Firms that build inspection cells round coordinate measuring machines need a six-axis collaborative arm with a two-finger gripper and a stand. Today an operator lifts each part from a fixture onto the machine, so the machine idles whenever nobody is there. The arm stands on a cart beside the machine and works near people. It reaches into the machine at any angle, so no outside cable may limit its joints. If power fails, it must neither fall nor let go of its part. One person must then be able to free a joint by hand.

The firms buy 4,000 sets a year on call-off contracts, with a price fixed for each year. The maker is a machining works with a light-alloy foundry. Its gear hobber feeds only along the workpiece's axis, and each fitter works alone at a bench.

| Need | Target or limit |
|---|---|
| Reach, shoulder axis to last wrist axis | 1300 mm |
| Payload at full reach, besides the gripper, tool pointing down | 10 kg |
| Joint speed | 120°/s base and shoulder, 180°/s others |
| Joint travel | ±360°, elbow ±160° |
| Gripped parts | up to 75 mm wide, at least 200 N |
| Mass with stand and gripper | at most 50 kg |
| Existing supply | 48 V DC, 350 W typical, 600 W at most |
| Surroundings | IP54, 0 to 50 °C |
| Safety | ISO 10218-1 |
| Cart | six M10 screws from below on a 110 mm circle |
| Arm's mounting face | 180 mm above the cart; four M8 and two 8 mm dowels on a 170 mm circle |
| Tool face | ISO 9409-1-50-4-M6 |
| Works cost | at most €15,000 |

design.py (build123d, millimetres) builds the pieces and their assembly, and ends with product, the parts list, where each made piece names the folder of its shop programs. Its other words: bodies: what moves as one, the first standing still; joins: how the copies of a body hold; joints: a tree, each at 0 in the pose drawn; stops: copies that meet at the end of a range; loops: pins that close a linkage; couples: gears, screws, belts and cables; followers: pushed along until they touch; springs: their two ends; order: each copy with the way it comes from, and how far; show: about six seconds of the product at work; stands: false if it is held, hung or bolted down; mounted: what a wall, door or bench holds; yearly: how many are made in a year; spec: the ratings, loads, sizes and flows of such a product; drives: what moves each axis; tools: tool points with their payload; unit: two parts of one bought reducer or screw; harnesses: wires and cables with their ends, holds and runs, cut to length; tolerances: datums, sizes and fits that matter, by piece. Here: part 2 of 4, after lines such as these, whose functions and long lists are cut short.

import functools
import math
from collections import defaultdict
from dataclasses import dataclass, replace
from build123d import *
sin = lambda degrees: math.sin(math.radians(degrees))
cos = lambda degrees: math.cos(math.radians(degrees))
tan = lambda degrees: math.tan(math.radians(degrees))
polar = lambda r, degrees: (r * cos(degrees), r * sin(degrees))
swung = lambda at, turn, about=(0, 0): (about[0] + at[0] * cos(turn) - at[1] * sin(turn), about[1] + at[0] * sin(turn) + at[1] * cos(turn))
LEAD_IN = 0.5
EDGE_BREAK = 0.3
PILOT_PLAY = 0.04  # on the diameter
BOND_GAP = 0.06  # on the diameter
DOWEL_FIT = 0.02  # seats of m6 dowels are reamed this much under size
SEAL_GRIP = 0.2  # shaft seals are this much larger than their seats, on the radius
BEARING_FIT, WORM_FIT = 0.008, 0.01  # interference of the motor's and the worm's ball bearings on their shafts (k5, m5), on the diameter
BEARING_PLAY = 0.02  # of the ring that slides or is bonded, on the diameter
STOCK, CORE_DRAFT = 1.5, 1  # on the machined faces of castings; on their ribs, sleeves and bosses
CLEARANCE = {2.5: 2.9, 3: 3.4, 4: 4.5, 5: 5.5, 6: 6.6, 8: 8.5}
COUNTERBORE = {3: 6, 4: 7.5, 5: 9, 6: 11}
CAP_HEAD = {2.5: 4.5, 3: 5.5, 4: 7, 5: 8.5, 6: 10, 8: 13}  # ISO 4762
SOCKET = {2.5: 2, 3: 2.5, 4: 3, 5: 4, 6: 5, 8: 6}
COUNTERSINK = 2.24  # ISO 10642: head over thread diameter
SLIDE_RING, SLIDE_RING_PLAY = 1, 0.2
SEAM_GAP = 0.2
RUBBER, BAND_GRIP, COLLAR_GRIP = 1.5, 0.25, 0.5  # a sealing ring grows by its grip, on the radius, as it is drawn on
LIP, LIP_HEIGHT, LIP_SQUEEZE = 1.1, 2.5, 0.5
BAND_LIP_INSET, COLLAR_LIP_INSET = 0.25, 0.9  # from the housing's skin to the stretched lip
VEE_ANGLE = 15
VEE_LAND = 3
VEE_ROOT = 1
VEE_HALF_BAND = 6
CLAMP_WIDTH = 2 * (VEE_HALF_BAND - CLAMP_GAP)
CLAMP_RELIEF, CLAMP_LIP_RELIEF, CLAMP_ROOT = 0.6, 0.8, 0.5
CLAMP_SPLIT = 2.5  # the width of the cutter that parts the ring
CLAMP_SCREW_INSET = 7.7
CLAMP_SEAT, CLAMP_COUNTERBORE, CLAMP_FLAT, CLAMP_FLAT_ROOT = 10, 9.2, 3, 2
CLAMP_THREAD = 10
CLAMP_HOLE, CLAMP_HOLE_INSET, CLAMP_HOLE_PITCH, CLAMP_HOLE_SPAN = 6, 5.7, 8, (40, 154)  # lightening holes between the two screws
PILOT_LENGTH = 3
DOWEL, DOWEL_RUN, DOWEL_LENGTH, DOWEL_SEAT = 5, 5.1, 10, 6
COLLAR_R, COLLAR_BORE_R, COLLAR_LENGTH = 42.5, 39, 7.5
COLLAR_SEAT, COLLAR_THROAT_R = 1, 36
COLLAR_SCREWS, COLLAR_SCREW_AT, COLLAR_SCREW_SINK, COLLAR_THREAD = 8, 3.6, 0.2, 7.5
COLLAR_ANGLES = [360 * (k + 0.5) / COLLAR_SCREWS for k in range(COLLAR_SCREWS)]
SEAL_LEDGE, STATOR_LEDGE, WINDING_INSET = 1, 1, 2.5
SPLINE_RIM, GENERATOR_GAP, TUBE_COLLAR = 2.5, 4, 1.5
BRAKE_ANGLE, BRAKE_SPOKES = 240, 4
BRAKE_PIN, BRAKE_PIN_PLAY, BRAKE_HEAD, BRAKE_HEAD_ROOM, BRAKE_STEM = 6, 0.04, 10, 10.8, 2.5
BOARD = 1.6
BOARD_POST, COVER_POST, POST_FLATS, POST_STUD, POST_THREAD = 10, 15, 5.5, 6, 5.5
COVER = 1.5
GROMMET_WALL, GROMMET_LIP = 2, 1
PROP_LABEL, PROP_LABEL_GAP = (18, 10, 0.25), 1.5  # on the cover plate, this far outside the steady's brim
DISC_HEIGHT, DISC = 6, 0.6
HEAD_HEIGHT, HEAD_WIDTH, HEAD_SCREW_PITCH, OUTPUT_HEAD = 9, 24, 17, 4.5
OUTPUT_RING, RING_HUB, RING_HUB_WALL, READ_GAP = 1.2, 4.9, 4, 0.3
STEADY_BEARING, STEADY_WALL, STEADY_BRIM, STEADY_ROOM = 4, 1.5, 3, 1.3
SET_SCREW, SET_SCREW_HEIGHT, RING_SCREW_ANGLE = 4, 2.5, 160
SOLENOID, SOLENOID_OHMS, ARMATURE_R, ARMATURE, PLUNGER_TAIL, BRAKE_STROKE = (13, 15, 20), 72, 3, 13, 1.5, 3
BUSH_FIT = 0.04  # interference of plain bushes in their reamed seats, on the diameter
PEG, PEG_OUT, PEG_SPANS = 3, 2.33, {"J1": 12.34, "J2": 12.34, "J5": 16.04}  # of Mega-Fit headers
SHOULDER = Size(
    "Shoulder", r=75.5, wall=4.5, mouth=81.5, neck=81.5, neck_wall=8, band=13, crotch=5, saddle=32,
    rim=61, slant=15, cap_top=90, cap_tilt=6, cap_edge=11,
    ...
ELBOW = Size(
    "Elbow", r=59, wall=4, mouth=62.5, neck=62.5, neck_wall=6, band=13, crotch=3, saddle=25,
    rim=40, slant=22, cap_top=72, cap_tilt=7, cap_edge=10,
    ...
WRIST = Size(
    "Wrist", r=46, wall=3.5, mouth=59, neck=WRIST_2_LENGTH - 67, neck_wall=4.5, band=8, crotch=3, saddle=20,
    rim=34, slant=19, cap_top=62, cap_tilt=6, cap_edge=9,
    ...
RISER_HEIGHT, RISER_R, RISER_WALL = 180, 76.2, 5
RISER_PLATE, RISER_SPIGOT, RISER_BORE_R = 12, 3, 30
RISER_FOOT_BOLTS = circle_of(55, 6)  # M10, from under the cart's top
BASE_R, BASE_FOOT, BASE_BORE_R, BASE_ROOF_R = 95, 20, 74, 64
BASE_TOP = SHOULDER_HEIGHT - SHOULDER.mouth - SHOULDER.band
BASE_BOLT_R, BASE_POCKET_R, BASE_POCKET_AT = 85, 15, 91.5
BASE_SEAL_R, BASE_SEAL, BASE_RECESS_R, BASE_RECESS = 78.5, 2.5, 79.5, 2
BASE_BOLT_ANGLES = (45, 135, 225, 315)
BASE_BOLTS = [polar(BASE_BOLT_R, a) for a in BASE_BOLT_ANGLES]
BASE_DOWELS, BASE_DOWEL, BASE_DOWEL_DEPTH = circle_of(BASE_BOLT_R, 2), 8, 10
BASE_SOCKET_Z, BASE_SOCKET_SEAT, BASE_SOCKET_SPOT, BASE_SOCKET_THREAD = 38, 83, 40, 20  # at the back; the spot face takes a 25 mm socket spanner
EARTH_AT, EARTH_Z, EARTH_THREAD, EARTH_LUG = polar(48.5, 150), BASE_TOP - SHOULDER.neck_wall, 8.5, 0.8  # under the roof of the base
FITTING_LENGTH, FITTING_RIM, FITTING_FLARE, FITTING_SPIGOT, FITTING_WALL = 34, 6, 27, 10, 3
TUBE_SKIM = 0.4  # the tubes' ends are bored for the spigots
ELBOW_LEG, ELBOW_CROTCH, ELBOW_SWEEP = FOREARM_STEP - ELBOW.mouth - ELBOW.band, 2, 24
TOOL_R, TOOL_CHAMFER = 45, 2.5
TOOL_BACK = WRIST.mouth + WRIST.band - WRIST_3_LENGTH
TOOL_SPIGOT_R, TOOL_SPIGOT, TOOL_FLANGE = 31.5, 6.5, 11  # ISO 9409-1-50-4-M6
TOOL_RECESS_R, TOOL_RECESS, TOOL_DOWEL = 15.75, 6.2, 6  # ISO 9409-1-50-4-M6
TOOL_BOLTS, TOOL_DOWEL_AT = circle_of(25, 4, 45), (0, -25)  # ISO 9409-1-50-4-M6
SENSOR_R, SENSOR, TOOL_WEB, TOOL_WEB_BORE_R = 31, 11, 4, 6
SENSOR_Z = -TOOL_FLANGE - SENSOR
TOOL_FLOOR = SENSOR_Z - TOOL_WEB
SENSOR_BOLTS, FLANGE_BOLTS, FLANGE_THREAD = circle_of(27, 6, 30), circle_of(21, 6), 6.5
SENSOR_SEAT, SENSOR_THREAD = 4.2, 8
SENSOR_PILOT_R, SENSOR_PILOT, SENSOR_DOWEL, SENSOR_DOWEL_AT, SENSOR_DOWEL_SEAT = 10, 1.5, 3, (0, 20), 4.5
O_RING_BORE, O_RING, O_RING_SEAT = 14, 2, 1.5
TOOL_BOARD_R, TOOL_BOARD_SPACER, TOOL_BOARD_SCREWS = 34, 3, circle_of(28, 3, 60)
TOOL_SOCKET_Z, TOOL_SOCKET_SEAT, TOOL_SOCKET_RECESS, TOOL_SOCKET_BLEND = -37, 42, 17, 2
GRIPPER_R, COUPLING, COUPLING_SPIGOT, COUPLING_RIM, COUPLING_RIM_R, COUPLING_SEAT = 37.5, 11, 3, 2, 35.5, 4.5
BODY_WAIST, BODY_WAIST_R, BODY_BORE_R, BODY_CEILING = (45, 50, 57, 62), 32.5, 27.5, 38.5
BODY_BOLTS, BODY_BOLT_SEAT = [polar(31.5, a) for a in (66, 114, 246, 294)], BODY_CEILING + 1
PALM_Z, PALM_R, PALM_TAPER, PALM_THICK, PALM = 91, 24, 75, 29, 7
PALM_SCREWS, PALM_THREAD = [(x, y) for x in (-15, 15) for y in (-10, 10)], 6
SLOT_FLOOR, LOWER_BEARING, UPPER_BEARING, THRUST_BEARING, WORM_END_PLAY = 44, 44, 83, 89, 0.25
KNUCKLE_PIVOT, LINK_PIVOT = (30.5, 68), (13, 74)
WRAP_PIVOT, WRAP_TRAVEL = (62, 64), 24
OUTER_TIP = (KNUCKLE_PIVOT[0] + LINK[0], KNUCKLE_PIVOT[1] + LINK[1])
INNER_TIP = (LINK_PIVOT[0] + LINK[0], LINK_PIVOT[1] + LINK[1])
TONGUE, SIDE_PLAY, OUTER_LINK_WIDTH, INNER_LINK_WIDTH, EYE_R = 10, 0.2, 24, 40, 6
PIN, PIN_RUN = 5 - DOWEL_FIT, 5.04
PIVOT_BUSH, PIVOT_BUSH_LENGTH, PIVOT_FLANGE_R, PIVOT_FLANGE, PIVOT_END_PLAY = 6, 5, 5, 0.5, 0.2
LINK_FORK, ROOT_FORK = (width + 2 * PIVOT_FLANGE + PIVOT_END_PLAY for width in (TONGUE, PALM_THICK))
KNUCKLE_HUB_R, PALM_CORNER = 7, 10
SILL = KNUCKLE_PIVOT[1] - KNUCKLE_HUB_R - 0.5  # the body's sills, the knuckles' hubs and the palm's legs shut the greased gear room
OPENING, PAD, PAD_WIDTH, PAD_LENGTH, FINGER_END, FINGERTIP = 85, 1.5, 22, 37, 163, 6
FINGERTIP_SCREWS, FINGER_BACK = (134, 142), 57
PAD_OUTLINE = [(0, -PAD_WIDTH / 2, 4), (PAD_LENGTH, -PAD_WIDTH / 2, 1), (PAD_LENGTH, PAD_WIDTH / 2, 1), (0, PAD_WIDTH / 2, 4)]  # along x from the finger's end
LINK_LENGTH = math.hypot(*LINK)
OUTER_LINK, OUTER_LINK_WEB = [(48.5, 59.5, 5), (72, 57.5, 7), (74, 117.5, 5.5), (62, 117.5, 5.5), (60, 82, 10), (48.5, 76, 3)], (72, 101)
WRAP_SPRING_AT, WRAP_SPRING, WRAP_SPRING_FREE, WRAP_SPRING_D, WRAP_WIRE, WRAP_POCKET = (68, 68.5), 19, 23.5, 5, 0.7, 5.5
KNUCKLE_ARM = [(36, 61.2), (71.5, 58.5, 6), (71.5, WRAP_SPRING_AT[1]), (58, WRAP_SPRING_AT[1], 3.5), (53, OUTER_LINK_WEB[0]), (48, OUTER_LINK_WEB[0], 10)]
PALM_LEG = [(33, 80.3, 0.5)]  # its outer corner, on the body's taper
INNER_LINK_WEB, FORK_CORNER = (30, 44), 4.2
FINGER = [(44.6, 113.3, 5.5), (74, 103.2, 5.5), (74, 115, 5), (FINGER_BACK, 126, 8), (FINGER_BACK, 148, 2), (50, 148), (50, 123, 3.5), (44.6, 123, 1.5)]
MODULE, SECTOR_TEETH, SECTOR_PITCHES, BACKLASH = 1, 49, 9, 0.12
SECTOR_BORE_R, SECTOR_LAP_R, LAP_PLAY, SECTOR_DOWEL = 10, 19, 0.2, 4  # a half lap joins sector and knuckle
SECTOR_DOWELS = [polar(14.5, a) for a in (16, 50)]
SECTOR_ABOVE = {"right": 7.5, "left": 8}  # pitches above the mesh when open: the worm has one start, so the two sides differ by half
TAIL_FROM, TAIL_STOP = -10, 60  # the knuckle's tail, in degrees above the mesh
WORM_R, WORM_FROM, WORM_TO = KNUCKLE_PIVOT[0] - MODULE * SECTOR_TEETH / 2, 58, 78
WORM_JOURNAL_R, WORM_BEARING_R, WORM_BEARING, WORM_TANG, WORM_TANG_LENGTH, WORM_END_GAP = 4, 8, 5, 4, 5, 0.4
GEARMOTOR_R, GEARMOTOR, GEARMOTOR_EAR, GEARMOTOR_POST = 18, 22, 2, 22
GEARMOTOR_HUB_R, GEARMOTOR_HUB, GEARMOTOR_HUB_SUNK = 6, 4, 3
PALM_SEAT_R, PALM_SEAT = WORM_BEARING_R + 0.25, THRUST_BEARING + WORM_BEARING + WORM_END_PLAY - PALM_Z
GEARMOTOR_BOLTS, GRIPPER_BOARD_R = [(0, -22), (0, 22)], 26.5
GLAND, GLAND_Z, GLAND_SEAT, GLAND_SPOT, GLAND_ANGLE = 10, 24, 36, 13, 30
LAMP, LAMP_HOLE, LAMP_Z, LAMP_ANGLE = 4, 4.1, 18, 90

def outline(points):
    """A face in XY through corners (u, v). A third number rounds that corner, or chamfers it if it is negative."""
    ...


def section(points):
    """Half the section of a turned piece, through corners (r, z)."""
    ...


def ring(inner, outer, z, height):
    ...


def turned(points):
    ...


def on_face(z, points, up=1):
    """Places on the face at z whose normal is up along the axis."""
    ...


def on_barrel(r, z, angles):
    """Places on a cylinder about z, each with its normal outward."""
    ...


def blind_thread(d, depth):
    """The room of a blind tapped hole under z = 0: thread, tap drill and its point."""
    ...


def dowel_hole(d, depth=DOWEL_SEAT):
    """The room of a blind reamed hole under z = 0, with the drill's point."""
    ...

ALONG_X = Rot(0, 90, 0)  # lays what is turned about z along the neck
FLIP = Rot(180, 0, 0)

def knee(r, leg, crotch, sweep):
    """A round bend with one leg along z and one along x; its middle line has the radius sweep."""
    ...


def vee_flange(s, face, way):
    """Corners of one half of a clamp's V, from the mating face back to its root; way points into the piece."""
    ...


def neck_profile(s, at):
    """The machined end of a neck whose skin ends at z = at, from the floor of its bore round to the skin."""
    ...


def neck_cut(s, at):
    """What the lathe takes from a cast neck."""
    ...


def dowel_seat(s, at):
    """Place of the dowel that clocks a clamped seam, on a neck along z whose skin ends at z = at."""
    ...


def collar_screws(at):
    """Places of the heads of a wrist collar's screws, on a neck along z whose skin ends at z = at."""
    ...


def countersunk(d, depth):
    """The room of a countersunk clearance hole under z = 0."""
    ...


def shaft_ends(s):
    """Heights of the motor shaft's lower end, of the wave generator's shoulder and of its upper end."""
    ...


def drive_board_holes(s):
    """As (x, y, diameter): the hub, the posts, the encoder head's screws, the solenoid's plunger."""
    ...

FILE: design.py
def make_drive_board(s):
    with BuildPart() as board:
        with BuildSketch():
            Circle(s.board_r)
            split(bisect_by=Plane.YZ.offset(s.board_chord), keep=Keep.BOTTOM)
            for x, y, d in drive_board_holes(s):
                with Locations((x, y)):
                    Circle(d / 2, mode=Mode.SUBTRACT)
            for ref, span in PEG_SPANS.items() if s is SHOULDER else ():
                r, angle = s.plugs[ref]
                with Locations([Rot(0, 0, angle) * Pos(r + PEG_OUT, side * span / 2) for side in (1, -1)]):
                    Circle(PEG / 2, mode=Mode.SUBTRACT)
        extrude(amount=BOARD)
    return board.part


def cover_outline(s):
    if s.clamped:  # square, with a bay for the plugs and notches for the encoder head and the solenoid
        half, ear, bay, notch = s.post_r * cos(45) + 4.5, s.post_r * cos(45) - 4.5, s.board_chord - (26 if s is SHOULDER else 21), s.head_r - 5
        side = [(bay, ear - 6, 8), (bay + 6, ear, 1), (half, ear, 1), (half, half, 4), (-half, half, 4), (-half, HEAD_WIDTH / 2 + 8, 2), (-min(notch, half - 4), HEAD_WIDTH / 2 + 1, 2)]
        other, wide = [(x, -y, r) for x, y, r in side[::-1]], SOLENOID[1] / 2 + 1
        root, mouth = s.boss_r - SOLENOID[0] / 2 - 1, lambda v: (-half - v * cos(BRAKE_ANGLE)) / sin(BRAKE_ANGLE)
        slot = [(*swung((u, v), BRAKE_ANGLE), 1) for u, v in ((mouth(-wide), -wide), (root, -wide), (root, wide), (mouth(wide), wide))]
        return side + other[:3] + slot + other[3:]
    lobe = [(s.disc_r + 4, -7, 4), (s.post_r + 4.5, -4.5, 4), (s.post_r + 4.5, 4.5, 4), (s.disc_r + 4, 7, 4), (*polar(s.disc_r + 3.5, 45), 18), (*polar(s.disc_r + 3.5, 75), 18)]
    return [(u * cos(a) - v * sin(a), u * sin(a) + v * cos(a), r) for a in s.post_angles for u, v, r in lobe]


def cover_holes(s):
    """As (x, y, diameter). The tube's steady sits on the axis; the hole beside it shows the encoder's ring."""
    seat, large = 2 * (s.steady_r + STEADY_WALL) + 0.4, s.tube_bore_r + 4.5
    return [(0, 0, seat), (-(seat + large) / 2 - STEADY_BRIM, 0, large), *((x, y, CLEARANCE[3]) for x, y in s.posts)]


def steady_profile(s):
    bore, skirt, ledge, hole = s.steady_r + BEARING_PLAY / 2, s.steady_r + STEADY_WALL, s.steady_r - 0.8, s.bundle / 2 + GROMMET_WALL
    seat, top = s.steady_z + STEADY_BEARING, s.grommet_z + COVER
    return [(bore, s.steady_z, -EDGE_BREAK), (skirt, s.steady_z, -EDGE_BREAK), (skirt, s.cover_top), (skirt + STEADY_BRIM, s.cover_top), (skirt + STEADY_BRIM, top, -1.5),
            (hole, top), (hole, s.grommet_z), (ledge, s.grommet_z), (ledge, seat), (bore, seat)]


def make_steady(s):
    """Sits in the cover plate and carries the cable tube's end in a ball bearing, beside the output encoder's ring"""
    with BuildPart() as steady:
        revolve(section(steady_profile(s)), Axis.Z)
    return steady.part


def make_cover_plate(s):
    with BuildPart() as plate:
        with BuildSketch():
            add(outline(cover_outline(s)))
            for x, y, d in cover_holes(s):
                with Locations((x, y)):
                    Circle(d / 2, mode=Mode.SUBTRACT)
        extrude(amount=COVER)
    return plate.part


def make_slide_ring(s):
    with BuildPart() as slide:
        with BuildSketch():
            Circle(s.r)
            Circle((max(s.flange_r, s.rim_r) if s.clamped else COLLAR_R) + SLIDE_RING_PLAY, mode=Mode.SUBTRACT)
        extrude(amount=SLIDE_RING)
    return slide.part


def sealing_ring_profile(s, width):
    """As moulded; z = 0 is the end of the neck's skin. Stretched over a clamp or a collar it lies flush with the housing,
    and its lip presses on the slide ring or the fitting with its crest 0.8 (clamp) or 1.45 (collar) inside the skin."""
    seat, grip, inset = (s.r - RUBBER, BAND_GRIP, BAND_LIP_INSET) if s.clamped else (COLLAR_R, COLLAR_GRIP, COLLAR_LIP_INSET)
    tip, root, lip = width + LIP_SQUEEZE, width + LIP_SQUEEZE - LIP_HEIGHT, s.r - inset
    stretched = [(seat, 0), (s.r, 0, 0.5), (s.r, root - inset), (lip, root), (lip, tip, 0.35), (lip - LIP, tip, 0.35), (lip - LIP, root), (seat, root)]
    return [(r - grip, *rest) for r, *rest in stretched]


def make_sealing_ring(s, width=None):
    with BuildPart() as seal:
        revolve(section(sealing_ring_profile(s, width or s.band - SLIDE_RING)), Axis.Z)
    return seal.part


def clamp_profile(s):
    half, lip, floor = CLAMP_WIDTH / 2, s.vee_root_r + CLAMP_LIP_RELIEF, s.vee_r + CLAMP_RELIEF
    flank = lambda r: VEE_LAND + (s.vee_r - r) * tan(VEE_ANGLE)
    return [(lip, -half), (s.r - RUBBER, -half, -EDGE_BREAK), (s.r - RUBBER, half, -EDGE_BREAK), (lip, half), (lip, flank(lip)), (floor, flank(floor), CLAMP_ROOT),
            (floor, -flank(floor), CLAMP_ROOT), (lip, -flank(lip))]


def clamp_holes(s):
    r, (first, last) = s.r - CLAMP_HOLE_INSET, CLAMP_HOLE_SPAN
    steps = int(r * math.radians(last - first) / CLAMP_HOLE_PITCH)
    return [polar(r, first + (last - first) * k / steps) for k in range(steps + 1)]


def make_clamp_half(s):
    screw = s.r - CLAMP_SCREW_INSET
    with BuildPart() as clamp:
        revolve(section(clamp_profile(s)), Axis.Z)
        split(bisect_by=Plane.XZ.offset(-CLAMP_SPLIT / 2), keep=Keep.BOTTOM)
        with Locations(Pos(screw, CLAMP_SEAT, 0) * Rot(-90, 0, 0)):
            Hole(CLEARANCE[5] / 2, CLAMP_SEAT)
            add(turned([(0, 0), (CLAMP_COUNTERBORE / 2, 0, CLAMP_ROOT), (CLAMP_COUNTERBORE / 2, s.r), (0, s.r)]), mode=Mode.SUBTRACT)
        flat = [(screw + CLAMP_FLAT, CLAMP_SEAT, CLAMP_FLAT_ROOT), (s.r, CLAMP_SEAT), (s.r, s.r), (screw + CLAMP_FLAT, s.r)]
        extrude(outline(flat), CLAMP_WIDTH, both=True, mode=Mode.SUBTRACT)
        with Locations(clamp_holes(s)):
            Hole(CLAMP_HOLE / 2)
        with Locations(Pos(-screw, CLAMP_SPLIT / 2, 0) * Rot(90, 0, 0)):
            add(blind_thread(5, CLAMP_THREAD), mode=Mode.SUBTRACT)
    return clamp.part


# ================================================================ riser, base, tubes and elbow piece
def riser_plate_profile(radius):
    """z = 0 is the outer face; the spigot enters the tube."""
    spigot = RISER_R - RISER_WALL - 0.4
    return [(RISER_BORE_R, 0), (radius, 0, -LEAD_IN), (radius, RISER_PLATE), (spigot, RISER_PLATE), (spigot, RISER_PLATE + RISER_SPIGOT, -LEAD_IN), (RISER_BORE_R, RISER_PLATE + RISER_SPIGOT)]


def make_riser_foot():
    with BuildPart() as foot:
        revolve(section(riser_plate_profile(RISER_R)), Axis.Z)
        with Locations(RISER_FOOT_BOLTS):
            Hole(5)
    return foot.part


def make_riser_top():
    with BuildPart() as top:
        revolve(section(riser_plate_profile(BASE_R)), Axis.Z)
        with Locations(BASE_BOLTS):
            Hole(4)
        with Locations(BASE_DOWELS):
            Hole((BASE_DOWEL - DOWEL_FIT) / 2)
    return top.part


def make_riser_tube():
    with BuildPart() as tube:
        with BuildSketch():
            Circle(RISER_R)
            Circle(RISER_R - RISER_WALL, mode=Mode.SUBTRACT)
        extrude(amount=RISER_HEIGHT - 2 * RISER_PLATE)
    return tube.part


def base_profile():
    return [(BASE_BORE_R, BASE_RECESS), (BASE_RECESS_R, BASE_RECESS), (BASE_RECESS_R, 0), (BASE_R, 0, -LEAD_IN), (BASE_R, BASE_FOOT - 2, 8), (SHOULDER.r, BASE_TOP), *neck_profile(SHOULDER, BASE_TOP)[:0:-1],
            (SHOULDER.pilot_r, BASE_TOP - SHOULDER.neck_wall), (BASE_ROOF_R, BASE_TOP - SHOULDER.neck_wall, 10)]


BASE_SOCKET_AT = on_barrel(BASE_SOCKET_SEAT, BASE_SOCKET_Z, [90])[0]


def make_base():
    with BuildPart() as base:
        revolve(section(base_profile()), Axis.Z)
        with BuildSketch(Plane.XY.offset(BASE_FOOT)):
            with Locations([polar(BASE_POCKET_AT, a) for a in BASE_BOLT_ANGLES]):
                Circle(BASE_POCKET_R)
        extrude(amount=BASE_TOP, mode=Mode.SUBTRACT)
        with Locations(BASE_BOLTS):
            Hole(CLEARANCE[8] / 2)
        with Locations(on_face(0, BASE_DOWELS, -1)):
            Hole(BASE_DOWEL / 2 + 0.05, BASE_DOWEL_DEPTH)
        with Locations(dowel_seat(SHOULDER, BASE_TOP)):
            Hole((DOWEL - DOWEL_FIT) / 2, DOWEL_SEAT)
        with Locations(on_face(EARTH_Z, [EARTH_AT], -1)):
            add(blind_thread(4, EARTH_THREAD), mode=Mode.SUBTRACT)
        with Locations(BASE_SOCKET_AT):
            Hole(BASE_SOCKET_THREAD / 2, 20)
            Cylinder(BASE_SOCKET_SPOT / 2, 20, align=(Align.CENTER, Align.CENTER, Align.MIN), mode=Mode.SUBTRACT)
    return base.part


def make_base_seal():
    with BuildPart() as seal:
        with BuildSketch():
            Circle(BASE_SEAL_R)
        extrude(amount=BASE_SEAL)
    return seal.part


def tube_profile(r, wall, length):
    bore, seat, deep = r - wall, r - wall + TUBE_SKIM, FITTING_SPIGOT + 2
    return [(seat, 0, -LEAD_IN), (r, 0), (r, length), (seat, length, -LEAD_IN), (seat, length - deep), (bore, length - deep - 1), (bore, deep + 1), (seat, deep)]


def make_tube(r, wall, length):
    with BuildPart() as tube:
        revolve(section(tube_profile(r, wall, length)), Axis.Z)
    return tube.part


def fitting_band(s):
    return 2 * VEE_HALF_BAND if s.clamped else s.band


def fitting_profile(s, r, wall):
    """The flared end of a tube; z = 0 is the end of the skin of the neck that it meets."""
    band, rim, spigot = fitting_band(s), s.r - 0.2, r - wall + TUBE_SKIM - PILOT_PLAY
    end, bore, throat = band + FITTING_LENGTH, r - wall - FITTING_WALL, s.pilot_r - 4 if s.clamped else 27
    if s.clamped:
        front, pilot = VEE_HALF_BAND - PILOT_LENGTH, s.pilot_r - PILOT_PLAY / 2
        seam = [(throat, front, -LEAD_IN), (pilot, front, -LEAD_IN), (pilot, VEE_HALF_BAND), *vee_flange(s, VEE_HALF_BAND, 1), (s.vee_root_r, band, VEE_ROOT)]
    else:
        seam = [(throat, -COLLAR_SEAT, -LEAD_IN), (s.flange_r, -COLLAR_SEAT, -LEAD_IN), (s.flange_r, band)]
    return [*seam, (rim, band), (rim, band + FITTING_RIM, 3), (r, band + FITTING_FLARE, 14), (r, end), (spigot, end), (spigot, end + FITTING_SPIGOT, -LEAD_IN),
            (bore, end + FITTING_SPIGOT), (bore, band + FITTING_FLARE - 6, 6), (throat, band + 3)]


def make_fitting(s, r, wall):
    with BuildPart() as fitting:
        revolve(section(fitting_profile(s, r, wall)), Axis.Z)
        if s.clamped:
            with Locations(dowel_seat(s, 0) * FLIP):
                add(dowel_hole(DOWEL_RUN), mode=Mode.SUBTRACT)
        else:
            with Locations(on_barrel(s.flange_r, COLLAR_SCREW_AT, COLLAR_ANGLES)):
                add(blind_thread(3, COLLAR_THREAD), mode=Mode.SUBTRACT)
    return fitting.part


def elbow_skin():
    return knee(ELBOW.r, ELBOW_LEG + VEE_HALF_BAND + STOCK, ELBOW_CROTCH, ELBOW_SWEEP)


def elbow_core():
    wall_at = ELBOW_LEG - ELBOW.neck_wall
    with BuildPart() as core:
        add(knee(ELBOW.r - ELBOW.wall, ELBOW_LEG, ELBOW_CROTCH, ELBOW_SWEEP))
        for plane in (Plane.XY, Plane.YZ):
            split(bisect_by=plane.offset(wall_at), keep=Keep.BOTTOM)
        for plane in (Plane.XY, Plane.YZ):
            with BuildSketch(plane.offset(wall_at)):
                Circle(ELBOW.pilot_r - STOCK)
            extrude(amount=25)
    return core.part


def make_elbow_piece():
    with BuildPart() as elbow:
        add(elbow_skin())
        add(elbow_core(), mode=Mode.SUBTRACT)
        for leg, axis in ((Location(), Axis.Z), (ALONG_X, Axis.X)):
            revolve(leg * neck_cut(ELBOW, ELBOW_LEG), axis, mode=Mode.SUBTRACT)
            with Locations(leg * dowel_seat(ELBOW, ELBOW_LEG)):
                add(dowel_hole(DOWEL - DOWEL_FIT), mode=Mode.SUBTRACT)
    return elbow.part


# ================================================================ tool end
TOOL_SOCKET_AT = on_barrel(TOOL_SOCKET_SEAT, TOOL_SOCKET_Z, [270])[0]
TOOL_BOARD_AT = Pos(0, 0, TOOL_FLOOR - TOOL_BOARD_SPACER) * FLIP


def tool_housing_profile():
    neck = [(r, -z, *size) for r, z, *size in neck_profile(WRIST, -TOOL_BACK)]
    chamber, pilot, gland, gland_floor = TOOL_SPIGOT_R + 0.5, SENSOR_R + PILOT_PLAY / 2, O_RING_BORE / 2 + O_RING, SENSOR_Z - O_RING_SEAT
    return [(TOOL_WEB_BORE_R, TOOL_FLOOR), (COLLAR_THROAT_R, TOOL_FLOOR), (COLLAR_THROAT_R, TOOL_BACK + COLLAR_SEAT), *neck, (TOOL_R, TOOL_BACK), (TOOL_R, -TOOL_SPIGOT, -TOOL_CHAMFER), (chamber, -TOOL_SPIGOT, -EDGE_BREAK),
            (chamber, SENSOR_Z + PILOT_LENGTH), (pilot, SENSOR_Z + PILOT_LENGTH, -LEAD_IN), (pilot, SENSOR_Z), (gland, SENSOR_Z), (gland, gland_floor), (TOOL_WEB_BORE_R, gland_floor)]


def make_tool_housing():
    with BuildPart() as housing:
        revolve(section(tool_housing_profile()), Axis.Z)
        with Locations([FLIP * place for place in collar_screws(-TOOL_BACK)]):
            add(countersunk(3, 5), mode=Mode.SUBTRACT)
        with Locations(on_face(TOOL_FLOOR, SENSOR_BOLTS, -1)):
            add(countersunk(4, TOOL_WEB), mode=Mode.SUBTRACT)
        with Locations(on_face(TOOL_FLOOR, TOOL_BOARD_SCREWS, -1)):
            Hole(1.5, TOOL_WEB)
        with Locations(on_face(SENSOR_Z, [SENSOR_DOWEL_AT])):
            Hole((SENSOR_DOWEL - DOWEL_FIT) / 2, TOOL_WEB)
        with BuildSketch(Plane.YZ), Locations((-TOOL_SOCKET_SEAT, TOOL_SOCKET_Z)):
            RectangleRounded(10, TOOL_SOCKET_RECESS, TOOL_SOCKET_BLEND, align=(Align.MAX, Align.CENTER))
        extrude(amount=TOOL_R / 2, both=True, mode=Mode.SUBTRACT)
        with Locations(TOOL_SOCKET_AT):
            Hole(4, 8)
    return housing.part


def tool_flange_profile():
    seat = SENSOR_PILOT + 0.3 - TOOL_FLANGE
    return [(0, seat), (SENSOR_PILOT_R, seat), (SENSOR_PILOT_R, -TOOL_FLANGE, -EDGE_BREAK), (TOOL_SPIGOT_R, -TOOL_FLANGE, -EDGE_BREAK), (TOOL_SPIGOT_R, 0, -LEAD_IN), (TOOL_RECESS_R, 0, -LEAD_IN), (TOOL_RECESS_R, -TOOL_RECESS), (0, -TOOL_RECESS)]


def make_tool_flange():
    with BuildPart() as flange:
        revolve(section(tool_flange_profile()), Axis.Z)
        with Locations([*TOOL_BOLTS, TOOL_DOWEL_AT]):
            Hole(TOOL_DOWEL / 2)
        with Locations(on_face(-TOOL_FLANGE, FLANGE_BOLTS, -1)):
            add(blind_thread(4, FLANGE_THREAD), mode=Mode.SUBTRACT)
        with Locations(on_face(-TOOL_FLANGE, [SENSOR_DOWEL_AT], -1)):
            add(dowel_hole(SENSOR_DOWEL - DOWEL_FIT, SENSOR_DOWEL_SEAT), mode=Mode.SUBTRACT)
    return flange.part


TOOL_BOARD_HOLES = [(0, 0, 10), *((x, y, 3.2) for x, y in TOOL_BOARD_SCREWS)]
GRIPPER_BOARD_HOLES = [(x, y, 3.2) for x, y in GEARMOTOR_BOLTS]


def round_board(radius, holes):
    with BuildPart() as board:
        with BuildSketch():
            Circle(radius)
            for x, y, d in holes:
                with Locations((x, y)):
                    Circle(d / 2, mode=Mode.SUBTRACT)
        extrude(amount=BOARD)
    return board.part


def make_tool_board():
    return round_board(TOOL_BOARD_R, TOOL_BOARD_HOLES)


def make_gripper_board():
    return round_board(GRIPPER_BOARD_R, GRIPPER_BOARD_HOLES)


# ================================================================ gripper; its links lie flat on XY, with y for the tool's z
GLAND_AT = on_barrel(GLAND_SEAT, GLAND_Z, [GLAND_ANGLE])[0]
LAMP_AT = on_barrel(GRIPPER_R, LAMP_Z, [LAMP_ANGLE])[0]
FORK, ROOM_CORNER = TONGUE + 2 * SIDE_PLAY, 5.1
# Pockets under the sills, as (from x, to x, floor): over the lower bearing, and one for each sector
GEAR_ROOM = [(-31, 31, LOWER_BEARING + WORM_BEARING - 1), (-31, -9.5, SLOT_FLOOR), (9.5, 31, SLOT_FLOOR)]


def coupling_profile():
    spigot, top = TOOL_RECESS_R - PILOT_PLAY / 2, COUPLING + COUPLING_RIM
    return [(10, -COUPLING_SPIGOT), (spigot, -COUPLING_SPIGOT, -LEAD_IN), (spigot, 0), (GRIPPER_R, 0, -LEAD_IN), (GRIPPER_R, top, -EDGE_BREAK), (COUPLING_RIM_R, top, -EDGE_BREAK),
            (COUPLING_RIM_R, COUPLING), (10, COUPLING)]


def make_coupling():
    with BuildPart() as coupling:
        revolve(section(coupling_profile()), Axis.Z)
        with Locations(on_face(COUPLING, TOOL_BOLTS)):
            CounterBoreHole(CLEARANCE[6] / 2, COUNTERBORE[6] / 2, COUPLING - COUPLING_SEAT)
        with Locations(TOOL_DOWEL_AT):
            Hole(TOOL_DOWEL / 2 + 0.05)
        with Locations(BODY_BOLTS):
            Hole(2)
    return coupling.part

def gripper_body_profile():
    spigot, rim, (low, neck_low, neck_high, high) = COUPLING_RIM_R - PILOT_PLAY, COUPLING + COUPLING_RIM + SEAM_GAP, BODY_WAIST
    return [(BODY_BORE_R, COUPLING), (spigot, COUPLING, -LEAD_IN), (spigot, rim), (GRIPPER_R, rim), (GRIPPER_R, low), (BODY_WAIST_R, neck_low), (BODY_WAIST_R, neck_high), (GRIPPER_R, high),
            (GRIPPER_R, PALM_TAPER, 8), (PALM_R, PALM_Z), (WORM_BEARING_R, PALM_Z, -LEAD_IN), (WORM_BEARING_R, LOWER_BEARING), (WORM_BEARING_R - 1.5, LOWER_BEARING),
            (WORM_BEARING_R - 1.5, BODY_CEILING), (BODY_BORE_R, BODY_CEILING)]


def make_gripper_body():
    with BuildPart() as body:
        revolve(section(gripper_body_profile()), Axis.Z)
        with BuildSketch(Plane.XY.offset(BODY_WAIST[1])):
            Circle(GRIPPER_R + 1)
            Rectangle(3 * GRIPPER_R, PALM_THICK, mode=Mode.SUBTRACT)
        extrude(amount=PALM_Z, mode=Mode.SUBTRACT)
        with BuildSketch(Plane.XY.offset(SILL)):
            Rectangle(3 * GRIPPER_R, FORK)
        extrude(amount=PALM_Z, mode=Mode.SUBTRACT)
        for x0, x1, floor in GEAR_ROOM:
            with BuildSketch(Plane.XY.offset(floor)), Locations(((x0 + x1) / 2, 0)):
                RectangleRounded(x1 - x0, FORK, ROOM_CORNER)
            extrude(amount=PALM_Z, mode=Mode.SUBTRACT)
        with BuildSketch(Plane.XZ):
            with Locations([(side * x, z) for x, z in (KNUCKLE_PIVOT, LINK_PIVOT) for side in (1, -1)]):
                Circle(PIN / 2)
        extrude(amount=PALM_THICK, both=True, mode=Mode.SUBTRACT)
        with Locations(on_face(BODY_WAIST[1], BODY_BOLTS)):
            CounterBoreHole(CLEARANCE[4] / 2, COUNTERBORE[4] / 2, BODY_WAIST[1] - BODY_BOLT_SEAT)
        with Locations(on_face(PALM_Z, PALM_SCREWS)):
            add(blind_thread(3, PALM_THREAD), mode=Mode.SUBTRACT)
        with Locations(on_face(BODY_CEILING, GEARMOTOR_BOLTS, -1)):
            add(blind_thread(3, PALM_THREAD), mode=Mode.SUBTRACT)
        with Locations(GLAND_AT):
            Hole(4, 10)
            Cylinder(GLAND_SPOT / 2, 5, align=(Align.CENTER, Align.CENTER, Align.MIN), mode=Mode.SUBTRACT)
        with Locations(LAMP_AT):
            Hole(LAMP_HOLE / 2, 12)
    return body.part


def palm_outline():
    with BuildSketch() as palm:
        RectangleRounded(2 * PALM_R, PALM_THICK, PALM_CORNER)
    return palm.face()


def palm_section():
    """Seen along y. The knuckles' flat edges stop on the two legs when the fingers are fully open."""
    (x, z), near = KNUCKLE_PIVOT, KNUCKLE_HUB_R + 0.6
    side = [(x - (PALM_Z - z) / tan(TAIL_STOP), PALM_Z, FORK_CORNER), (x - near * cos(TAIL_STOP), z + near * sin(TAIL_STOP), 0.5), *PALM_LEG, (PALM_R, PALM_Z), (PALM_R, PALM_Z + PALM)]
    return [(way * u, v - PALM_Z, *size) for way in (1, -1) for u, v, *size in side[::way]]


def make_palm():
    with BuildPart() as palm:
        extrude(palm_outline(), PALM)
        extrude(section(palm_section()), TONGUE / 2, both=True)
        with Locations(FLIP):
            Hole(PALM_SEAT_R, PALM_SEAT)
        with Locations(on_face(PALM, PALM_SCREWS)):
            CounterSinkHole(CLEARANCE[3] / 2, COUNTERSINK * 1.5, counter_sink_angle=90)
    return palm.part


SECTOR_HELIX = math.degrees(math.asin(MODULE / (2 * WORM_R)))
WORM_LEAD = math.pi * MODULE / cos(SECTOR_HELIX)
WORM_ROOT_R, WORM_TIP_R = WORM_R - 1.25 * MODULE, WORM_R + MODULE
worm_gap = lambda r: WORM_LEAD / 2 + 2 * (r - WORM_R) * tan(20)


def worm_profile(stock=0):
    """stock: what is left on the journals for grinding."""
    neck, foot, top, low = WORM_ROOT_R - 0.1, LOWER_BEARING - 6, THRUST_BEARING + WORM_BEARING - WORM_END_GAP, LOWER_BEARING + WORM_BEARING
    journal = WORM_JOURNAL_R + WORM_FIT / 2 + stock
    return [(0, foot), (journal, foot, -EDGE_BREAK), (journal, low), (neck, low), (neck, WORM_FROM - 1), (WORM_TIP_R, WORM_FROM + 1), (WORM_TIP_R, WORM_TO - 1), (neck, WORM_TO + 1),
            (neck, UPPER_BEARING), (journal, UPPER_BEARING), (journal, top, -EDGE_BREAK), (0, top)]


def make_worm():
    middle, foot = KNUCKLE_PIVOT[1], LOWER_BEARING - 6
    gap = section([(r, middle + way * worm_gap(r) / 2) for r, way in ((WORM_ROOT_R, -1), (WORM_TIP_R + 0.2, -1), (WORM_TIP_R + 0.2, 1), (WORM_ROOT_R, 1))])
    one_turn = Solid.sweep(gap, Edge.make_helix(WORM_LEAD, WORM_LEAD, WORM_R, center=(0, 0, middle)), is_frenet=True)
    with BuildPart() as worm:
        revolve(Rot(0, 0, 90) * section(worm_profile()), Axis.Z)
        for k in range(-4, 4):
            add(Pos(0, 0, k * WORM_LEAD) * one_turn, mode=Mode.SUBTRACT)
        with BuildSketch(Plane.XY.offset(foot)):  # the tang that the gear motor turns
            Circle(WORM_TIP_R)
            Rectangle(3 * WORM_TIP_R, WORM_TANG, mode=Mode.SUBTRACT)
        extrude(amount=WORM_TANG_LENGTH, mode=Mode.SUBTRACT)
    return worm.part


SECTOR_R, SECTOR_STEP = MODULE * SECTOR_TEETH / 2, 360 / SECTOR_TEETH
SECTOR_RIM_R, THROAT_R, HOB_R = SECTOR_R + 1.5 * MODULE, WORM_R - MODULE, WORM_R + 1.25 * MODULE
sector_seat = lambda side: Pos(*KNUCKLE_PIVOT) * Rot(0, 0, 180 - SECTOR_ABOVE[side] * SECTOR_STEP)


def sector_profile():
    half = TONGUE / 2
    return [(SECTOR_BORE_R, -half), (SECTOR_RIM_R, -half), (SECTOR_RIM_R, half), (SECTOR_LAP_R, half, -EDGE_BREAK), (SECTOR_LAP_R, 0), (SECTOR_BORE_R, 0)]


def gap_floor(z, inset=0):
    """The radius of a tooth gap's floor, z beside the worm's axis."""
    return KNUCKLE_PIVOT[0] - math.sqrt((HOB_R - inset) ** 2 - z ** 2)


def gap_flank(r, z, side, inset=0):
    """The point of a flank of the gap on +x, at radius r: the farthest that the worm's thread reaches as it rolls through. inset: how far inside the flank."""
    rolling, reach, angles = WORM_LEAD * SECTOR_TEETH / math.tau, math.acos(min(gap_floor(z, inset) / r, 1)), []
    for turn in (reach * k / 40 for k in range(-40, 41)):
        x = KNUCKLE_PIVOT[0] - r * math.cos(turn)
        thread = side * ((WORM_LEAD + BACKLASH - worm_gap(math.hypot(x, z))) / 2 - inset / cos(20)) + WORM_LEAD * math.atan2(z, x) / math.tau
        angles.append(side * (turn - (r * math.sin(turn) - thread) / rolling))
    return (*polar(r, side * math.degrees(max(angles))), z)


def tooth_gap():
    """The teeth wrap round the worm, and two of them bear on lines 8 mm long. The 550 N of a full grip press with 330 MPa,
    of the 425 that the bronze bears, and bend their roots with 90 MPa."""
    sections = []
    for z in ((TONGUE / 2 + 0.1) * k / 4 for k in range(-4, 5)):
        floor, top = gap_floor(z), SECTOR_RIM_R + 0.1
        radii = [floor + 0.25 + (top - floor - 0.25) * share for share in (0, 0.15, 0.4, 0.7, 1)]
        one, other = ([gap_flank(r, z, side) for r in radii[::side]] for side in (1, -1))
        sections.append(Wire([Edge.make_spline(one, parameters=[0, 0.15, 0.4, 0.7, 1]), Edge.make_line(one[-1], other[0]),
                              Edge.make_spline(other, parameters=[0, 0.3, 0.6, 0.85, 1]), Edge.make_three_point_arc(other[-1], ((Vector(one[0]) + Vector(other[-1])) / 2 - Vector(0.25, 0, 0)), one[0])]))
    return Solid.make_loft(sections)


def make_sector():
    with BuildPart() as sector:
        revolve(section(sector_profile()), Axis.Z, SECTOR_PITCHES * SECTOR_STEP)
        Torus(KNUCKLE_PIVOT[0], THROAT_R, rotation=(0, 0, 180), mode=Mode.SUBTRACT)
        with Locations([Rot(0, 0, k * SECTOR_STEP) for k in range(SECTOR_PITCHES + 1)]):
            add(tooth_gap(), mode=Mode.SUBTRACT)
        with Locations(SECTOR_DOWELS):
            Hole((SECTOR_DOWEL - DOWEL_FIT) / 2)
    return sector.part


def knuckle_corners():
    """From the end of the tail's stop edge round hub and arm to the tail's lower corner."""
    about, tail, (x, z) = lambda r, angle: swung((r, 0), 180 - angle, KNUCKLE_PIVOT), SECTOR_LAP_R - 3 * LAP_PLAY, KNUCKLE_PIVOT
    return [about(tail, TAIL_STOP), (*about(KNUCKLE_HUB_R - 0.8, TAIL_STOP), 3.5), (x + 1, z + KNUCKLE_HUB_R - 1.5, 6), *KNUCKLE_ARM[::-1],
            (x - 4, z - KNUCKLE_HUB_R, 6), (*about(KNUCKLE_HUB_R + 1, TAIL_FROM), 3.5), about(tail, TAIL_FROM)]


def knuckle_outline():
    corners = knuckle_corners()
    with BuildSketch() as knuckle:
        add(outline(corners))
        with BuildLine():
            RadiusArc(corners[-1], corners[0], math.dist(corners[0], KNUCKLE_PIVOT))
            Line(corners[0], corners[-1])
        make_face()
    return knuckle.face()


def make_knuckle(side):
    with BuildPart() as knuckle:
        extrude(knuckle_outline(), TONGUE / 2, both=True)
        with BuildSketch(), Locations(KNUCKLE_PIVOT):
            Rectangle(SECTOR_R, 2 * SECTOR_R, align=(Align.MAX, Align.CENTER))
            Circle(SECTOR_BORE_R - LAP_PLAY, mode=Mode.SUBTRACT)
        extrude(amount=-TONGUE, mode=Mode.SUBTRACT)
        with Locations([KNUCKLE_PIVOT, WRAP_PIVOT]):
            Hole(PIVOT_BUSH / 2)
        with Locations(sector_seat(side)), Locations(SECTOR_DOWELS):
            Hole((SECTOR_DOWEL - DOWEL_FIT) / 2)
    return knuckle.part


def make_wrap_spring():
    with BuildPart() as spring:
        revolve(section(ring(WRAP_SPRING_D / 2 - WRAP_WIRE, WRAP_SPRING_D / 2, 0, WRAP_SPRING)), Axis.Z)
    return spring.part


WRAP_SPRING_SEAT = Pos(*WRAP_SPRING_AT) * Rot(-90, 0, 0)


def make_outer_link():
    """Hinged on its knuckle. A spring holds it on its stop, so the pads close in parallel; a part that presses under them folds it out, and the finger wraps round."""
    with BuildPart() as link:
        extrude(outline(OUTER_LINK), OUTER_LINK_WIDTH / 2, both=True)
        with BuildSketch():
            for edge, align in zip(OUTER_LINK_WEB, (Align.MAX, Align.MIN)):
                with Locations((OUTER_TIP[0], edge)):
                    Rectangle(60, 30, align=(Align.CENTER, align))
        extrude(amount=LINK_FORK / 2, both=True, mode=Mode.SUBTRACT)
        with Locations([WRAP_PIVOT, OUTER_TIP]):
            Hole(PIN / 2)
        with Locations(WRAP_SPRING_SEAT * FLIP):
            Hole(WRAP_POCKET / 2, WRAP_SPRING)
    return link.part


def inner_link_outline():
    with BuildSketch() as link:
        with Locations((LINK_LENGTH / 2, 0)):
            SlotCenterToCenter(LINK_LENGTH, 2 * EYE_R)
    return link.face()


def make_inner_link():
    """Along x from its root, which straddles the body."""
    with BuildPart() as link:
        extrude(inner_link_outline(), INNER_LINK_WIDTH / 2, both=True)
        for edge, align, gap in zip(INNER_LINK_WEB, (Align.MAX, Align.MIN), (ROOT_FORK, LINK_FORK)):
            with BuildSketch(Plane.XZ):
                with Locations((edge, 0)):
                    RectangleRounded(50, gap, FORK_CORNER, align=(align, Align.CENTER))
            extrude(amount=2 * EYE_R, both=True, mode=Mode.SUBTRACT)
        Hole(PIVOT_BUSH / 2)
        with Locations((LINK_LENGTH, 0)):
            Hole(PIN / 2)
    return link.part


FINGERTIP_SEATS = [Pos(FINGER_BACK, y, 0) * Rot(0, 90, 0) for y in FINGERTIP_SCREWS]  # from the finger's back, so a tip comes off with its pad


def make_finger():
    with BuildPart() as finger:
        extrude(outline(FINGER), TONGUE / 2, both=True)
        with Locations([INNER_TIP, OUTER_TIP]):
            Hole(PIVOT_BUSH / 2)
        with Locations(FINGERTIP_SEATS):
            add(countersunk(3, 12), mode=Mode.SUBTRACT)
    return finger.part


def make_fingertip():
    with BuildPart() as tip:
        extrude(outline(PAD_OUTLINE), FINGERTIP)
        with Locations([(FINGER_END - y, 0, FINGERTIP) for y in FINGERTIP_SCREWS]):
            Hole(1.5)
    return tip.part


def make_finger_pad():
    with BuildPart() as pad:
        extrude(outline(PAD_OUTLINE), PAD)
    return pad.part


# ================================================================ bought parts
def socket_screw(d, length, head, top, key):
    """head: corners from the shank out and up to the top face."""
    with BuildPart() as screw:
        revolve(section([(0, -length), (d / 2, -length, -0.1 * d), *head, (0, top)]), Axis.Z)
        with BuildSketch(Plane.XY.offset(top)):
            RegularPolygon(key / 2, 6, major_radius=False)
        extrude(amount=-0.45 * d, mode=Mode.SUBTRACT)
    return screw.part


def make_cap_screw(d, length):
    return socket_screw(d, length, [(d / 2, 0), (CAP_HEAD[d] / 2, 0), (CAP_HEAD[d] / 2, d, -0.1 * d)], d, SOCKET[d])


def make_countersunk_screw(d, length):
    return socket_screw(d, length, [(d / 2, (1 - COUNTERSINK) * d / 2), (COUNTERSINK * d / 2, 0)], 0, SOCKET[d] - 0.5)


def make_button_screw(length):
    return socket_screw(3, length, [(1.5, 0), (2.85, 0), (2.85, 1.65, 1.4)], 1.65, 2)


def make_set_screw():
    return socket_screw(3, SET_SCREW, [(1.5, 0)], 0, 1.5)


def make_dowel(d, length):
    return turned([(0, 0), (d / 2, 0, -LEAD_IN), (d / 2, length, -LEAD_IN), (0, length)])


def make_bearing_ring(bore_r, outer_r, width, outer):
    """The balls are drawn as one ridge of the outer ring"""
    race, track = bore_r + (outer_r - bore_r) * 0.32, 0.2
    near, far = (race + 0.05, outer_r) if outer else (race, bore_r)
    ridge = [(near, width / 2 + 1), (near - track, width / 2 + 1), (near - track, width / 2 - 1), (near, width / 2 - 1)]
    return turned([(near, 0), (far, 0, -EDGE_BREAK), (far, width, -EDGE_BREAK), (near, width), *ridge])


def make_thrust_ring(on_shaft):
    """The balls are drawn as one ridge of the shaft's ring"""
    bore, rim, race, top = WORM_JOURNAL_R + 0.02, WORM_BEARING_R, 1.5, WORM_BEARING
    if on_shaft:
        return turned([(bore, 0, -0.2), (rim - 0.2, 0), (rim - 0.2, race), (rim - 1, race), (rim - 1, top - race - 0.05), (bore + 1, top - race - 0.05), (bore + 1, race), (bore, race)])
    return turned(ring(bore + 0.2, rim, top - race, race))


def drilled(profile, points, d):
    with BuildPart() as piece:
        revolve(section(profile), Axis.Z)
        with Locations(points):
            Hole(d / 2, 200)
    return piece.part


def make_flexspline(s):
    # the bought gear is drawn without its teeth, rollers and output seal
    cup, top, brim = s.teeth_r - 0.1, s.gear_top, s.fixed_r - s.bolt
    return drilled([(cup - 0.6, s.gear_face + 2.5), (cup, s.gear_face + 2.5), (cup, top - 1.6), (brim, top - 1.6), (brim, top - s.brim_h), (s.gear_r - 0.01, top - s.brim_h),
                    (s.gear_r - 0.01, top, -LEAD_IN), (brim, top), (brim, top - 1), (cup - 0.6, top - 1)], s.fixed_bolts, CLEARANCE[s.bolt])


def roller_race(s, gap):
    r, middle, vee = s.spline_r + gap, s.roller_z + s.roller_h / 2, s.roller_h / 6
    return [(r, middle - vee), (r + vee, middle), (r, middle + vee)]


def make_roller_outer_ring(s):
    low, high = s.roller_z + 1, s.roller_z + s.roller_h
    return drilled([(s.gear_r - 0.01, low), (s.spline_r + 0.1, low), *roller_race(s, 0.1), (s.spline_r + 0.1, high), (s.gear_r - 0.01, high)], s.fixed_bolts, CLEARANCE[s.bolt])


def make_roller_inner_ring(s):
    low, high = s.roller_z, s.roller_z + s.roller_h - 1
    return drilled([(s.teeth_r + 0.5, low), (s.spline_r, low), *roller_race(s, 0), (s.spline_r, high), (s.teeth_r + 0.5, high)], s.output_bolts, s.bolt)


def make_circular_spline(s):
    pilot = s.spline_r - 0.01
    return drilled([(s.teeth_r, s.gear_face), (pilot, s.gear_face, -LEAD_IN), (pilot, s.roller_z), (s.teeth_r, s.roller_z)], s.output_bolts, CLEARANCE[s.bolt])


def make_wave_generator(s):
    foot, shoulder, rim, hub = s.gear_face + GENERATOR_GAP, shaft_ends(s)[1], s.teeth_r - 0.8, s.end_r + 4
    with BuildPart() as generator:
        revolve(section([(s.end_r, foot), (rim, foot), (rim, s.roller_z), (hub, s.roller_z), (hub, shoulder), (s.end_r, shoulder, -EDGE_BREAK)]), Axis.Z)
        with Locations((s.drive_flat_r + BOND_GAP / 2, 0, foot)):
            Box(2, s.end_r, shoulder - foot - 2, align=(Align.MIN, Align.CENTER, Align.MIN))
    return generator.part


def make_shaft_seal(bore_r, outer_r, height):
    """Its lip and its open side, at z = 0, face the grease."""
    return turned([(bore_r, 0), (bore_r + 0.7, 0), (bore_r + 1.3, height - 1), (outer_r - 1, height - 1), (outer_r - 1, 0), (outer_r + SEAL_GRIP, 0), (outer_r + SEAL_GRIP, height),
                   (bore_r + 0.6, height), (bore_r, 0.6)])


def make_bush(bore, seat, length):
    outer = (seat + BUSH_FIT) / 2
    return turned([(bore / 2, 0), (outer, 0, -EDGE_BREAK), (outer, length, -EDGE_BREAK), (bore / 2, length)])


def make_flanged_bush():
    """z = 0 is the underside of its flange."""
    outer, end = (PIVOT_BUSH + BUSH_FIT) / 2, PIVOT_FLANGE - PIVOT_BUSH_LENGTH
    return turned([(PIN_RUN / 2, end), (outer, end, -EDGE_BREAK), (outer, 0), (PIVOT_FLANGE_R, 0), (PIVOT_FLANGE_R, PIVOT_FLANGE), (PIN_RUN / 2, PIVOT_FLANGE)])


def make_stator(s):
    back, inner, outer = s.stator_r - BOND_GAP / 2, s.gap_r + 1, s.stator_r - WINDING_INSET
    low, high = s.stack_z - s.winding, s.stack_top + s.winding
    return turned([(s.gap_r, s.stack_z), (inner, s.stack_z), (inner, low, 2), (outer, low, 2), (outer, s.stack_z), (back, s.stack_z, -EDGE_BREAK), (back, s.stack_top), (outer, s.stack_top),
                   (outer, high, 2), (inner, high, 2), (inner, s.stack_top), (s.gap_r, s.stack_top)])


def make_rotor(s):
    return turned([(s.rotor_bore_r, s.stack_z, -EDGE_BREAK), *ring(s.rotor_bore_r, s.gap_r - 0.5, s.stack_z, s.stack)[1:]])


def make_washer(inner, outer, thickness):
    return turned(ring(inner, outer, 0, thickness))


def make_circlip(s):
    with BuildPart() as clip:
        with BuildSketch():
            Circle(s.end_r + 2)
            Circle(s.groove_r, mode=Mode.SUBTRACT)
            Rectangle(2 * s.end_r, 3, align=(Align.MIN, Align.CENTER), mode=Mode.SUBTRACT)
        extrude(amount=s.circlip)
    return clip.part


def post_thread(length):
    return min(POST_THREAD, length - 1.5)


def make_standoff(length):
    with BuildPart() as post:
        with BuildSketch():
            RegularPolygon(POST_FLATS / 2, 6, major_radius=False)
        extrude(amount=length)
        Cylinder(1.5, POST_STUD, align=(Align.CENTER, Align.CENTER, Align.MAX))
        with Locations((0, 0, length)):
            Hole(1.5, post_thread(length))
    return post.part


def make_solenoid():
    # its two solder pins and the two lugs of its frame are not drawn
    with BuildPart() as solenoid:
        Box(*SOLENOID, align=(Align.CENTER, Align.CENTER, Align.MIN))
        with Locations((0, 0, SOLENOID[2] / 2)):
            Box(SOLENOID[0], SOLENOID[1] - 2, SOLENOID[2] - 2, mode=Mode.SUBTRACT)
            Cylinder(SOLENOID[1] / 2 - 1.3, SOLENOID[2] - 2)
        revolve(section(plunger_profile(0.05, BRAKE_STROKE)), Axis.Z, mode=Mode.SUBTRACT)
    return solenoid.part


def plunger_profile(play=0, travel=0):
    """Its tail stands out of the frame: with the cap off, a finger on it frees the brake without power."""
    tip, stem, armature, top, tail = -BOARD - BRAKE_STROKE, BRAKE_STEM / 2 + play, ARMATURE_R + play, 1.5 + ARMATURE + travel, SOLENOID[2] + PLUNGER_TAIL
    return [(0, tip), (stem, tip), (stem, 1.5), (armature, 1.5), (armature, top), (armature - 1, top), (armature - 1, tail, 0.5), (0, tail)]


def make_plunger():
    return turned(plunger_profile())


def head_sketch(s, nose, nose_width):
    """An encoder head from above, along +x from the joint's axis."""
    with BuildSketch() as head:
        side = [(nose, nose_width / 2), (s.head_r - 6, nose_width / 2), (s.head_r - 3.5, HEAD_WIDTH / 2), (s.head_r + 3.5, HEAD_WIDTH / 2, 3)]
        add(outline(side + [(u, -v, *size) for u, v, *size in side[::-1]]))
        with Locations([(s.head_r, v) for v in (-HEAD_SCREW_PITCH / 2, HEAD_SCREW_PITCH / 2)]):
            Circle(1.6, mode=Mode.SUBTRACT)
    return head.face()


def make_motor_encoder_head(s):
    with BuildPart() as head:
        extrude(head_sketch(s, s.disc_r - 4, 12), HEAD_HEIGHT)
        revolve(section(ring(1, s.disc_r + 1, DISC_HEIGHT - 0.7, DISC + 1.4)), Axis.Z, mode=Mode.SUBTRACT)
        Box(2 * s.head_r - 7, 2 * HEAD_WIDTH, 7, mode=Mode.SUBTRACT)
    return head.part


def make_output_encoder_head(s):
    with BuildPart() as head:
        extrude(head_sketch(s, s.ring_r - 4.5, 8), OUTPUT_HEAD)
    return head.part


def ring_screw(s):
    return on_barrel(s.tube_r - BEARING_PLAY / 2 + SET_SCREW, s.ring_z + RING_HUB - 2, [0])[0]


def make_output_encoder_ring(s):
    """The magnetic track lies on its face, under the head. A set screw holds its hub, so the joint comes apart again."""
    hub, face, top = s.tube_r + RING_HUB_WALL, s.ring_z + OUTPUT_RING, s.ring_z + RING_HUB
    with BuildPart() as piece:
        revolve(section([(s.tube_r, s.ring_z, -EDGE_BREAK), (s.ring_r, s.ring_z), (s.ring_r, face), (hub, face), (hub, top), (s.tube_r, top)]), Axis.Z)
        with Locations(ring_screw(s)):
            Hole(1.5, SET_SCREW + 1)
    return piece.part


def make_grommet(s):
    bore, seat = s.bundle / 2, s.bundle / 2 + GROMMET_WALL
    rim = seat + GROMMET_LIP
    return turned([(bore, -GROMMET_LIP), (rim, -GROMMET_LIP, -0.8), (rim, 0), (seat, 0), (seat, COVER), (rim, COVER), (rim, COVER + GROMMET_LIP, 0.8), (bore, COVER + GROMMET_LIP, 0.8)])


def make_prop_label():
    """Seen once the cap is off: the arm must be propped up before a finger frees the brake"""
    length, width, thickness = PROP_LABEL
    with BuildPart() as label:
        with BuildSketch():
            RectangleRounded(length, width, 1)
        extrude(amount=thickness)
    return label.part


def make_o_ring():
    with BuildPart() as o_ring:
        Torus((O_RING_BORE + O_RING) / 2, O_RING / 2)
    return o_ring.part


def make_force_sensor():
    pilot, top = SENSOR_PILOT_R - BEARING_PLAY / 2, SENSOR_PILOT - TOOL_FLANGE
    with BuildPart() as sensor:
        revolve(section([(0, SENSOR_Z), (SENSOR_R, SENSOR_Z, -LEAD_IN), (SENSOR_R, -TOOL_FLANGE - 0.5), (25.5, -TOOL_FLANGE - 0.5), (25.5, -TOOL_FLANGE),
                         (pilot, -TOOL_FLANGE), (pilot, top, -EDGE_BREAK), (0, top)]), Axis.Z)
        with Locations(on_face(SENSOR_Z, [SENSOR_DOWEL_AT], -1) + on_face(-TOOL_FLANGE, [SENSOR_DOWEL_AT])):
            Hole((SENSOR_DOWEL + PILOT_PLAY) / 2, SENSOR_DOWEL_SEAT)
        with Locations(on_face(SENSOR_Z, FLANGE_BOLTS, -1)):
            CounterBoreHole(CLEARANCE[4] / 2, COUNTERBORE[4] / 2, SENSOR_SEAT)
        with Locations(on_face(SENSOR_Z, SENSOR_BOLTS, -1)):
            Hole(2, SENSOR_THREAD)
    return sensor.part


def panel_socket(thread, reach, flats, nut, barrel, length, pins):
    """A round socket that screws into a wall at z = 0."""
    with BuildPart() as socket:
        with BuildSketch():
            RegularPolygon(flats / 2, 6, major_radius=False)
        extrude(amount=nut)
        revolve(section([(0, -reach), (thread / 2, -reach), (thread / 2, 0), (barrel / 2, 0.5), (barrel / 2, length, -EDGE_BREAK), (0.38 * barrel, length), (0.38 * barrel, length / 2), (0, length / 2)]), Axis.Z)
        with Locations((0, 0, length / 2)), PolarLocations(0.22 * barrel, pins):
            Cylinder(0.04 * barrel, 0.7 * length)
    return socket.part


def make_base_socket():
    return panel_socket(BASE_SOCKET_THREAD, 15, 25, 4, 23, 22, 6)


def make_tool_socket():
    return panel_socket(8, 7, 10, 2, 8, 9, 8)


def make_gland():
    with BuildPart() as gland:
        revolve(section([(0, -9), (4, -9), (4, 0), (4.5, 2), (3, GLAND), (0, GLAND)]), Axis.Z)
        with BuildSketch():
            RegularPolygon(5, 6, major_radius=False)
        extrude(amount=3)
    return gland.part


def make_light_guide():
    r = LAMP / 2
    return turned([(0, -10), (r, -10, -EDGE_BREAK), (r, 0.5, 0.5), (0, 0.5)])


def make_gear_motor():
    with BuildPart() as motor:
        with BuildSketch(Plane.XY.offset(BODY_CEILING)):
            SlotCenterPoint((0, 0), GEARMOTOR_BOLTS[0], 9)
            with Locations(GEARMOTOR_BOLTS):
                Circle(1.6, mode=Mode.SUBTRACT)
        extrude(amount=-GEARMOTOR_EAR)
        with Locations((0, 0, BODY_CEILING)):
            Cylinder(GEARMOTOR_R, GEARMOTOR, align=(Align.CENTER, Align.CENTER, Align.MAX))
            Hole(GEARMOTOR_HUB_R + 0.05, GEARMOTOR_HUB_SUNK + 0.1)
    return motor.part


def make_gear_motor_shaft():
    with BuildPart() as shaft:
        with Locations((0, 0, BODY_CEILING + GEARMOTOR_HUB)):
            Cylinder(GEARMOTOR_HUB_R, GEARMOTOR_HUB + GEARMOTOR_HUB_SUNK, align=(Align.CENTER, Align.CENTER, Align.MAX))
            Box(2 * WORM_JOURNAL_R + 0.6, WORM_TANG + 0.1, 10, mode=Mode.SUBTRACT)
    return shaft.part


# ================================================================ where each copy stands, what joins it, and when it goes in
PLACES, BODIES, JOINS, ORDER, LATER = defaultdict(list), defaultdict(list), [], [], []
UP, DOWN = (0, 0, 1), (0, 0, -1)
point = lambda frame, *xyz: [round(v, 4) for v in (frame * Pos(*xyz)).position]
heading = lambda frame, xyz: [round(v, 7) for v in (frame * Pos(*xyz)).position - frame.position]
lift = lambda z: Pos(0, 0, z)


def put(name, body, *places):
    """Adds copies of a piece to a body, and gives their names."""
    names = [f"{name}-{len(PLACES[name]) + k + 1}" for k in range(len(places))]
    PLACES[name] += places
    BODIES[body] += names
    return names


class Bench:
    """Fits pieces one after another in one frame."""

    def __init__(self, frame, body, steps):
        self.frame, self.body, self.steps = frame, body, steps

    def set(self, name, *places):
        return put(name, self.body, *(self.frame * place for place in places or [Location()]))

    def bring(self, copies, way=UP, travel=60):
        self.steps.append({"put": copies, **({"from": heading(self.frame, way), "travel": travel} if self.steps or self.steps is LATER else {})})

    def fit(self, name, *places, way=UP, travel=60, to=None):
        """to: the copy that it is joined to, and how."""
        copies = self.set(name, *places)
        self.bring(copies, way, travel)
        JOINS.extend([copy, *to] for copy in copies if to)
        return copies[0]

    def drive(self, name, places, travel=20, to=None):
        """Screws and pins that each come along their own axis."""
        return [self.fit(name, place, way=heading(place, UP), travel=travel, to=to) for place in places]


def group(name):
    ORDER.append({"group": name, "steps": []})
    return ORDER[-1]["steps"]
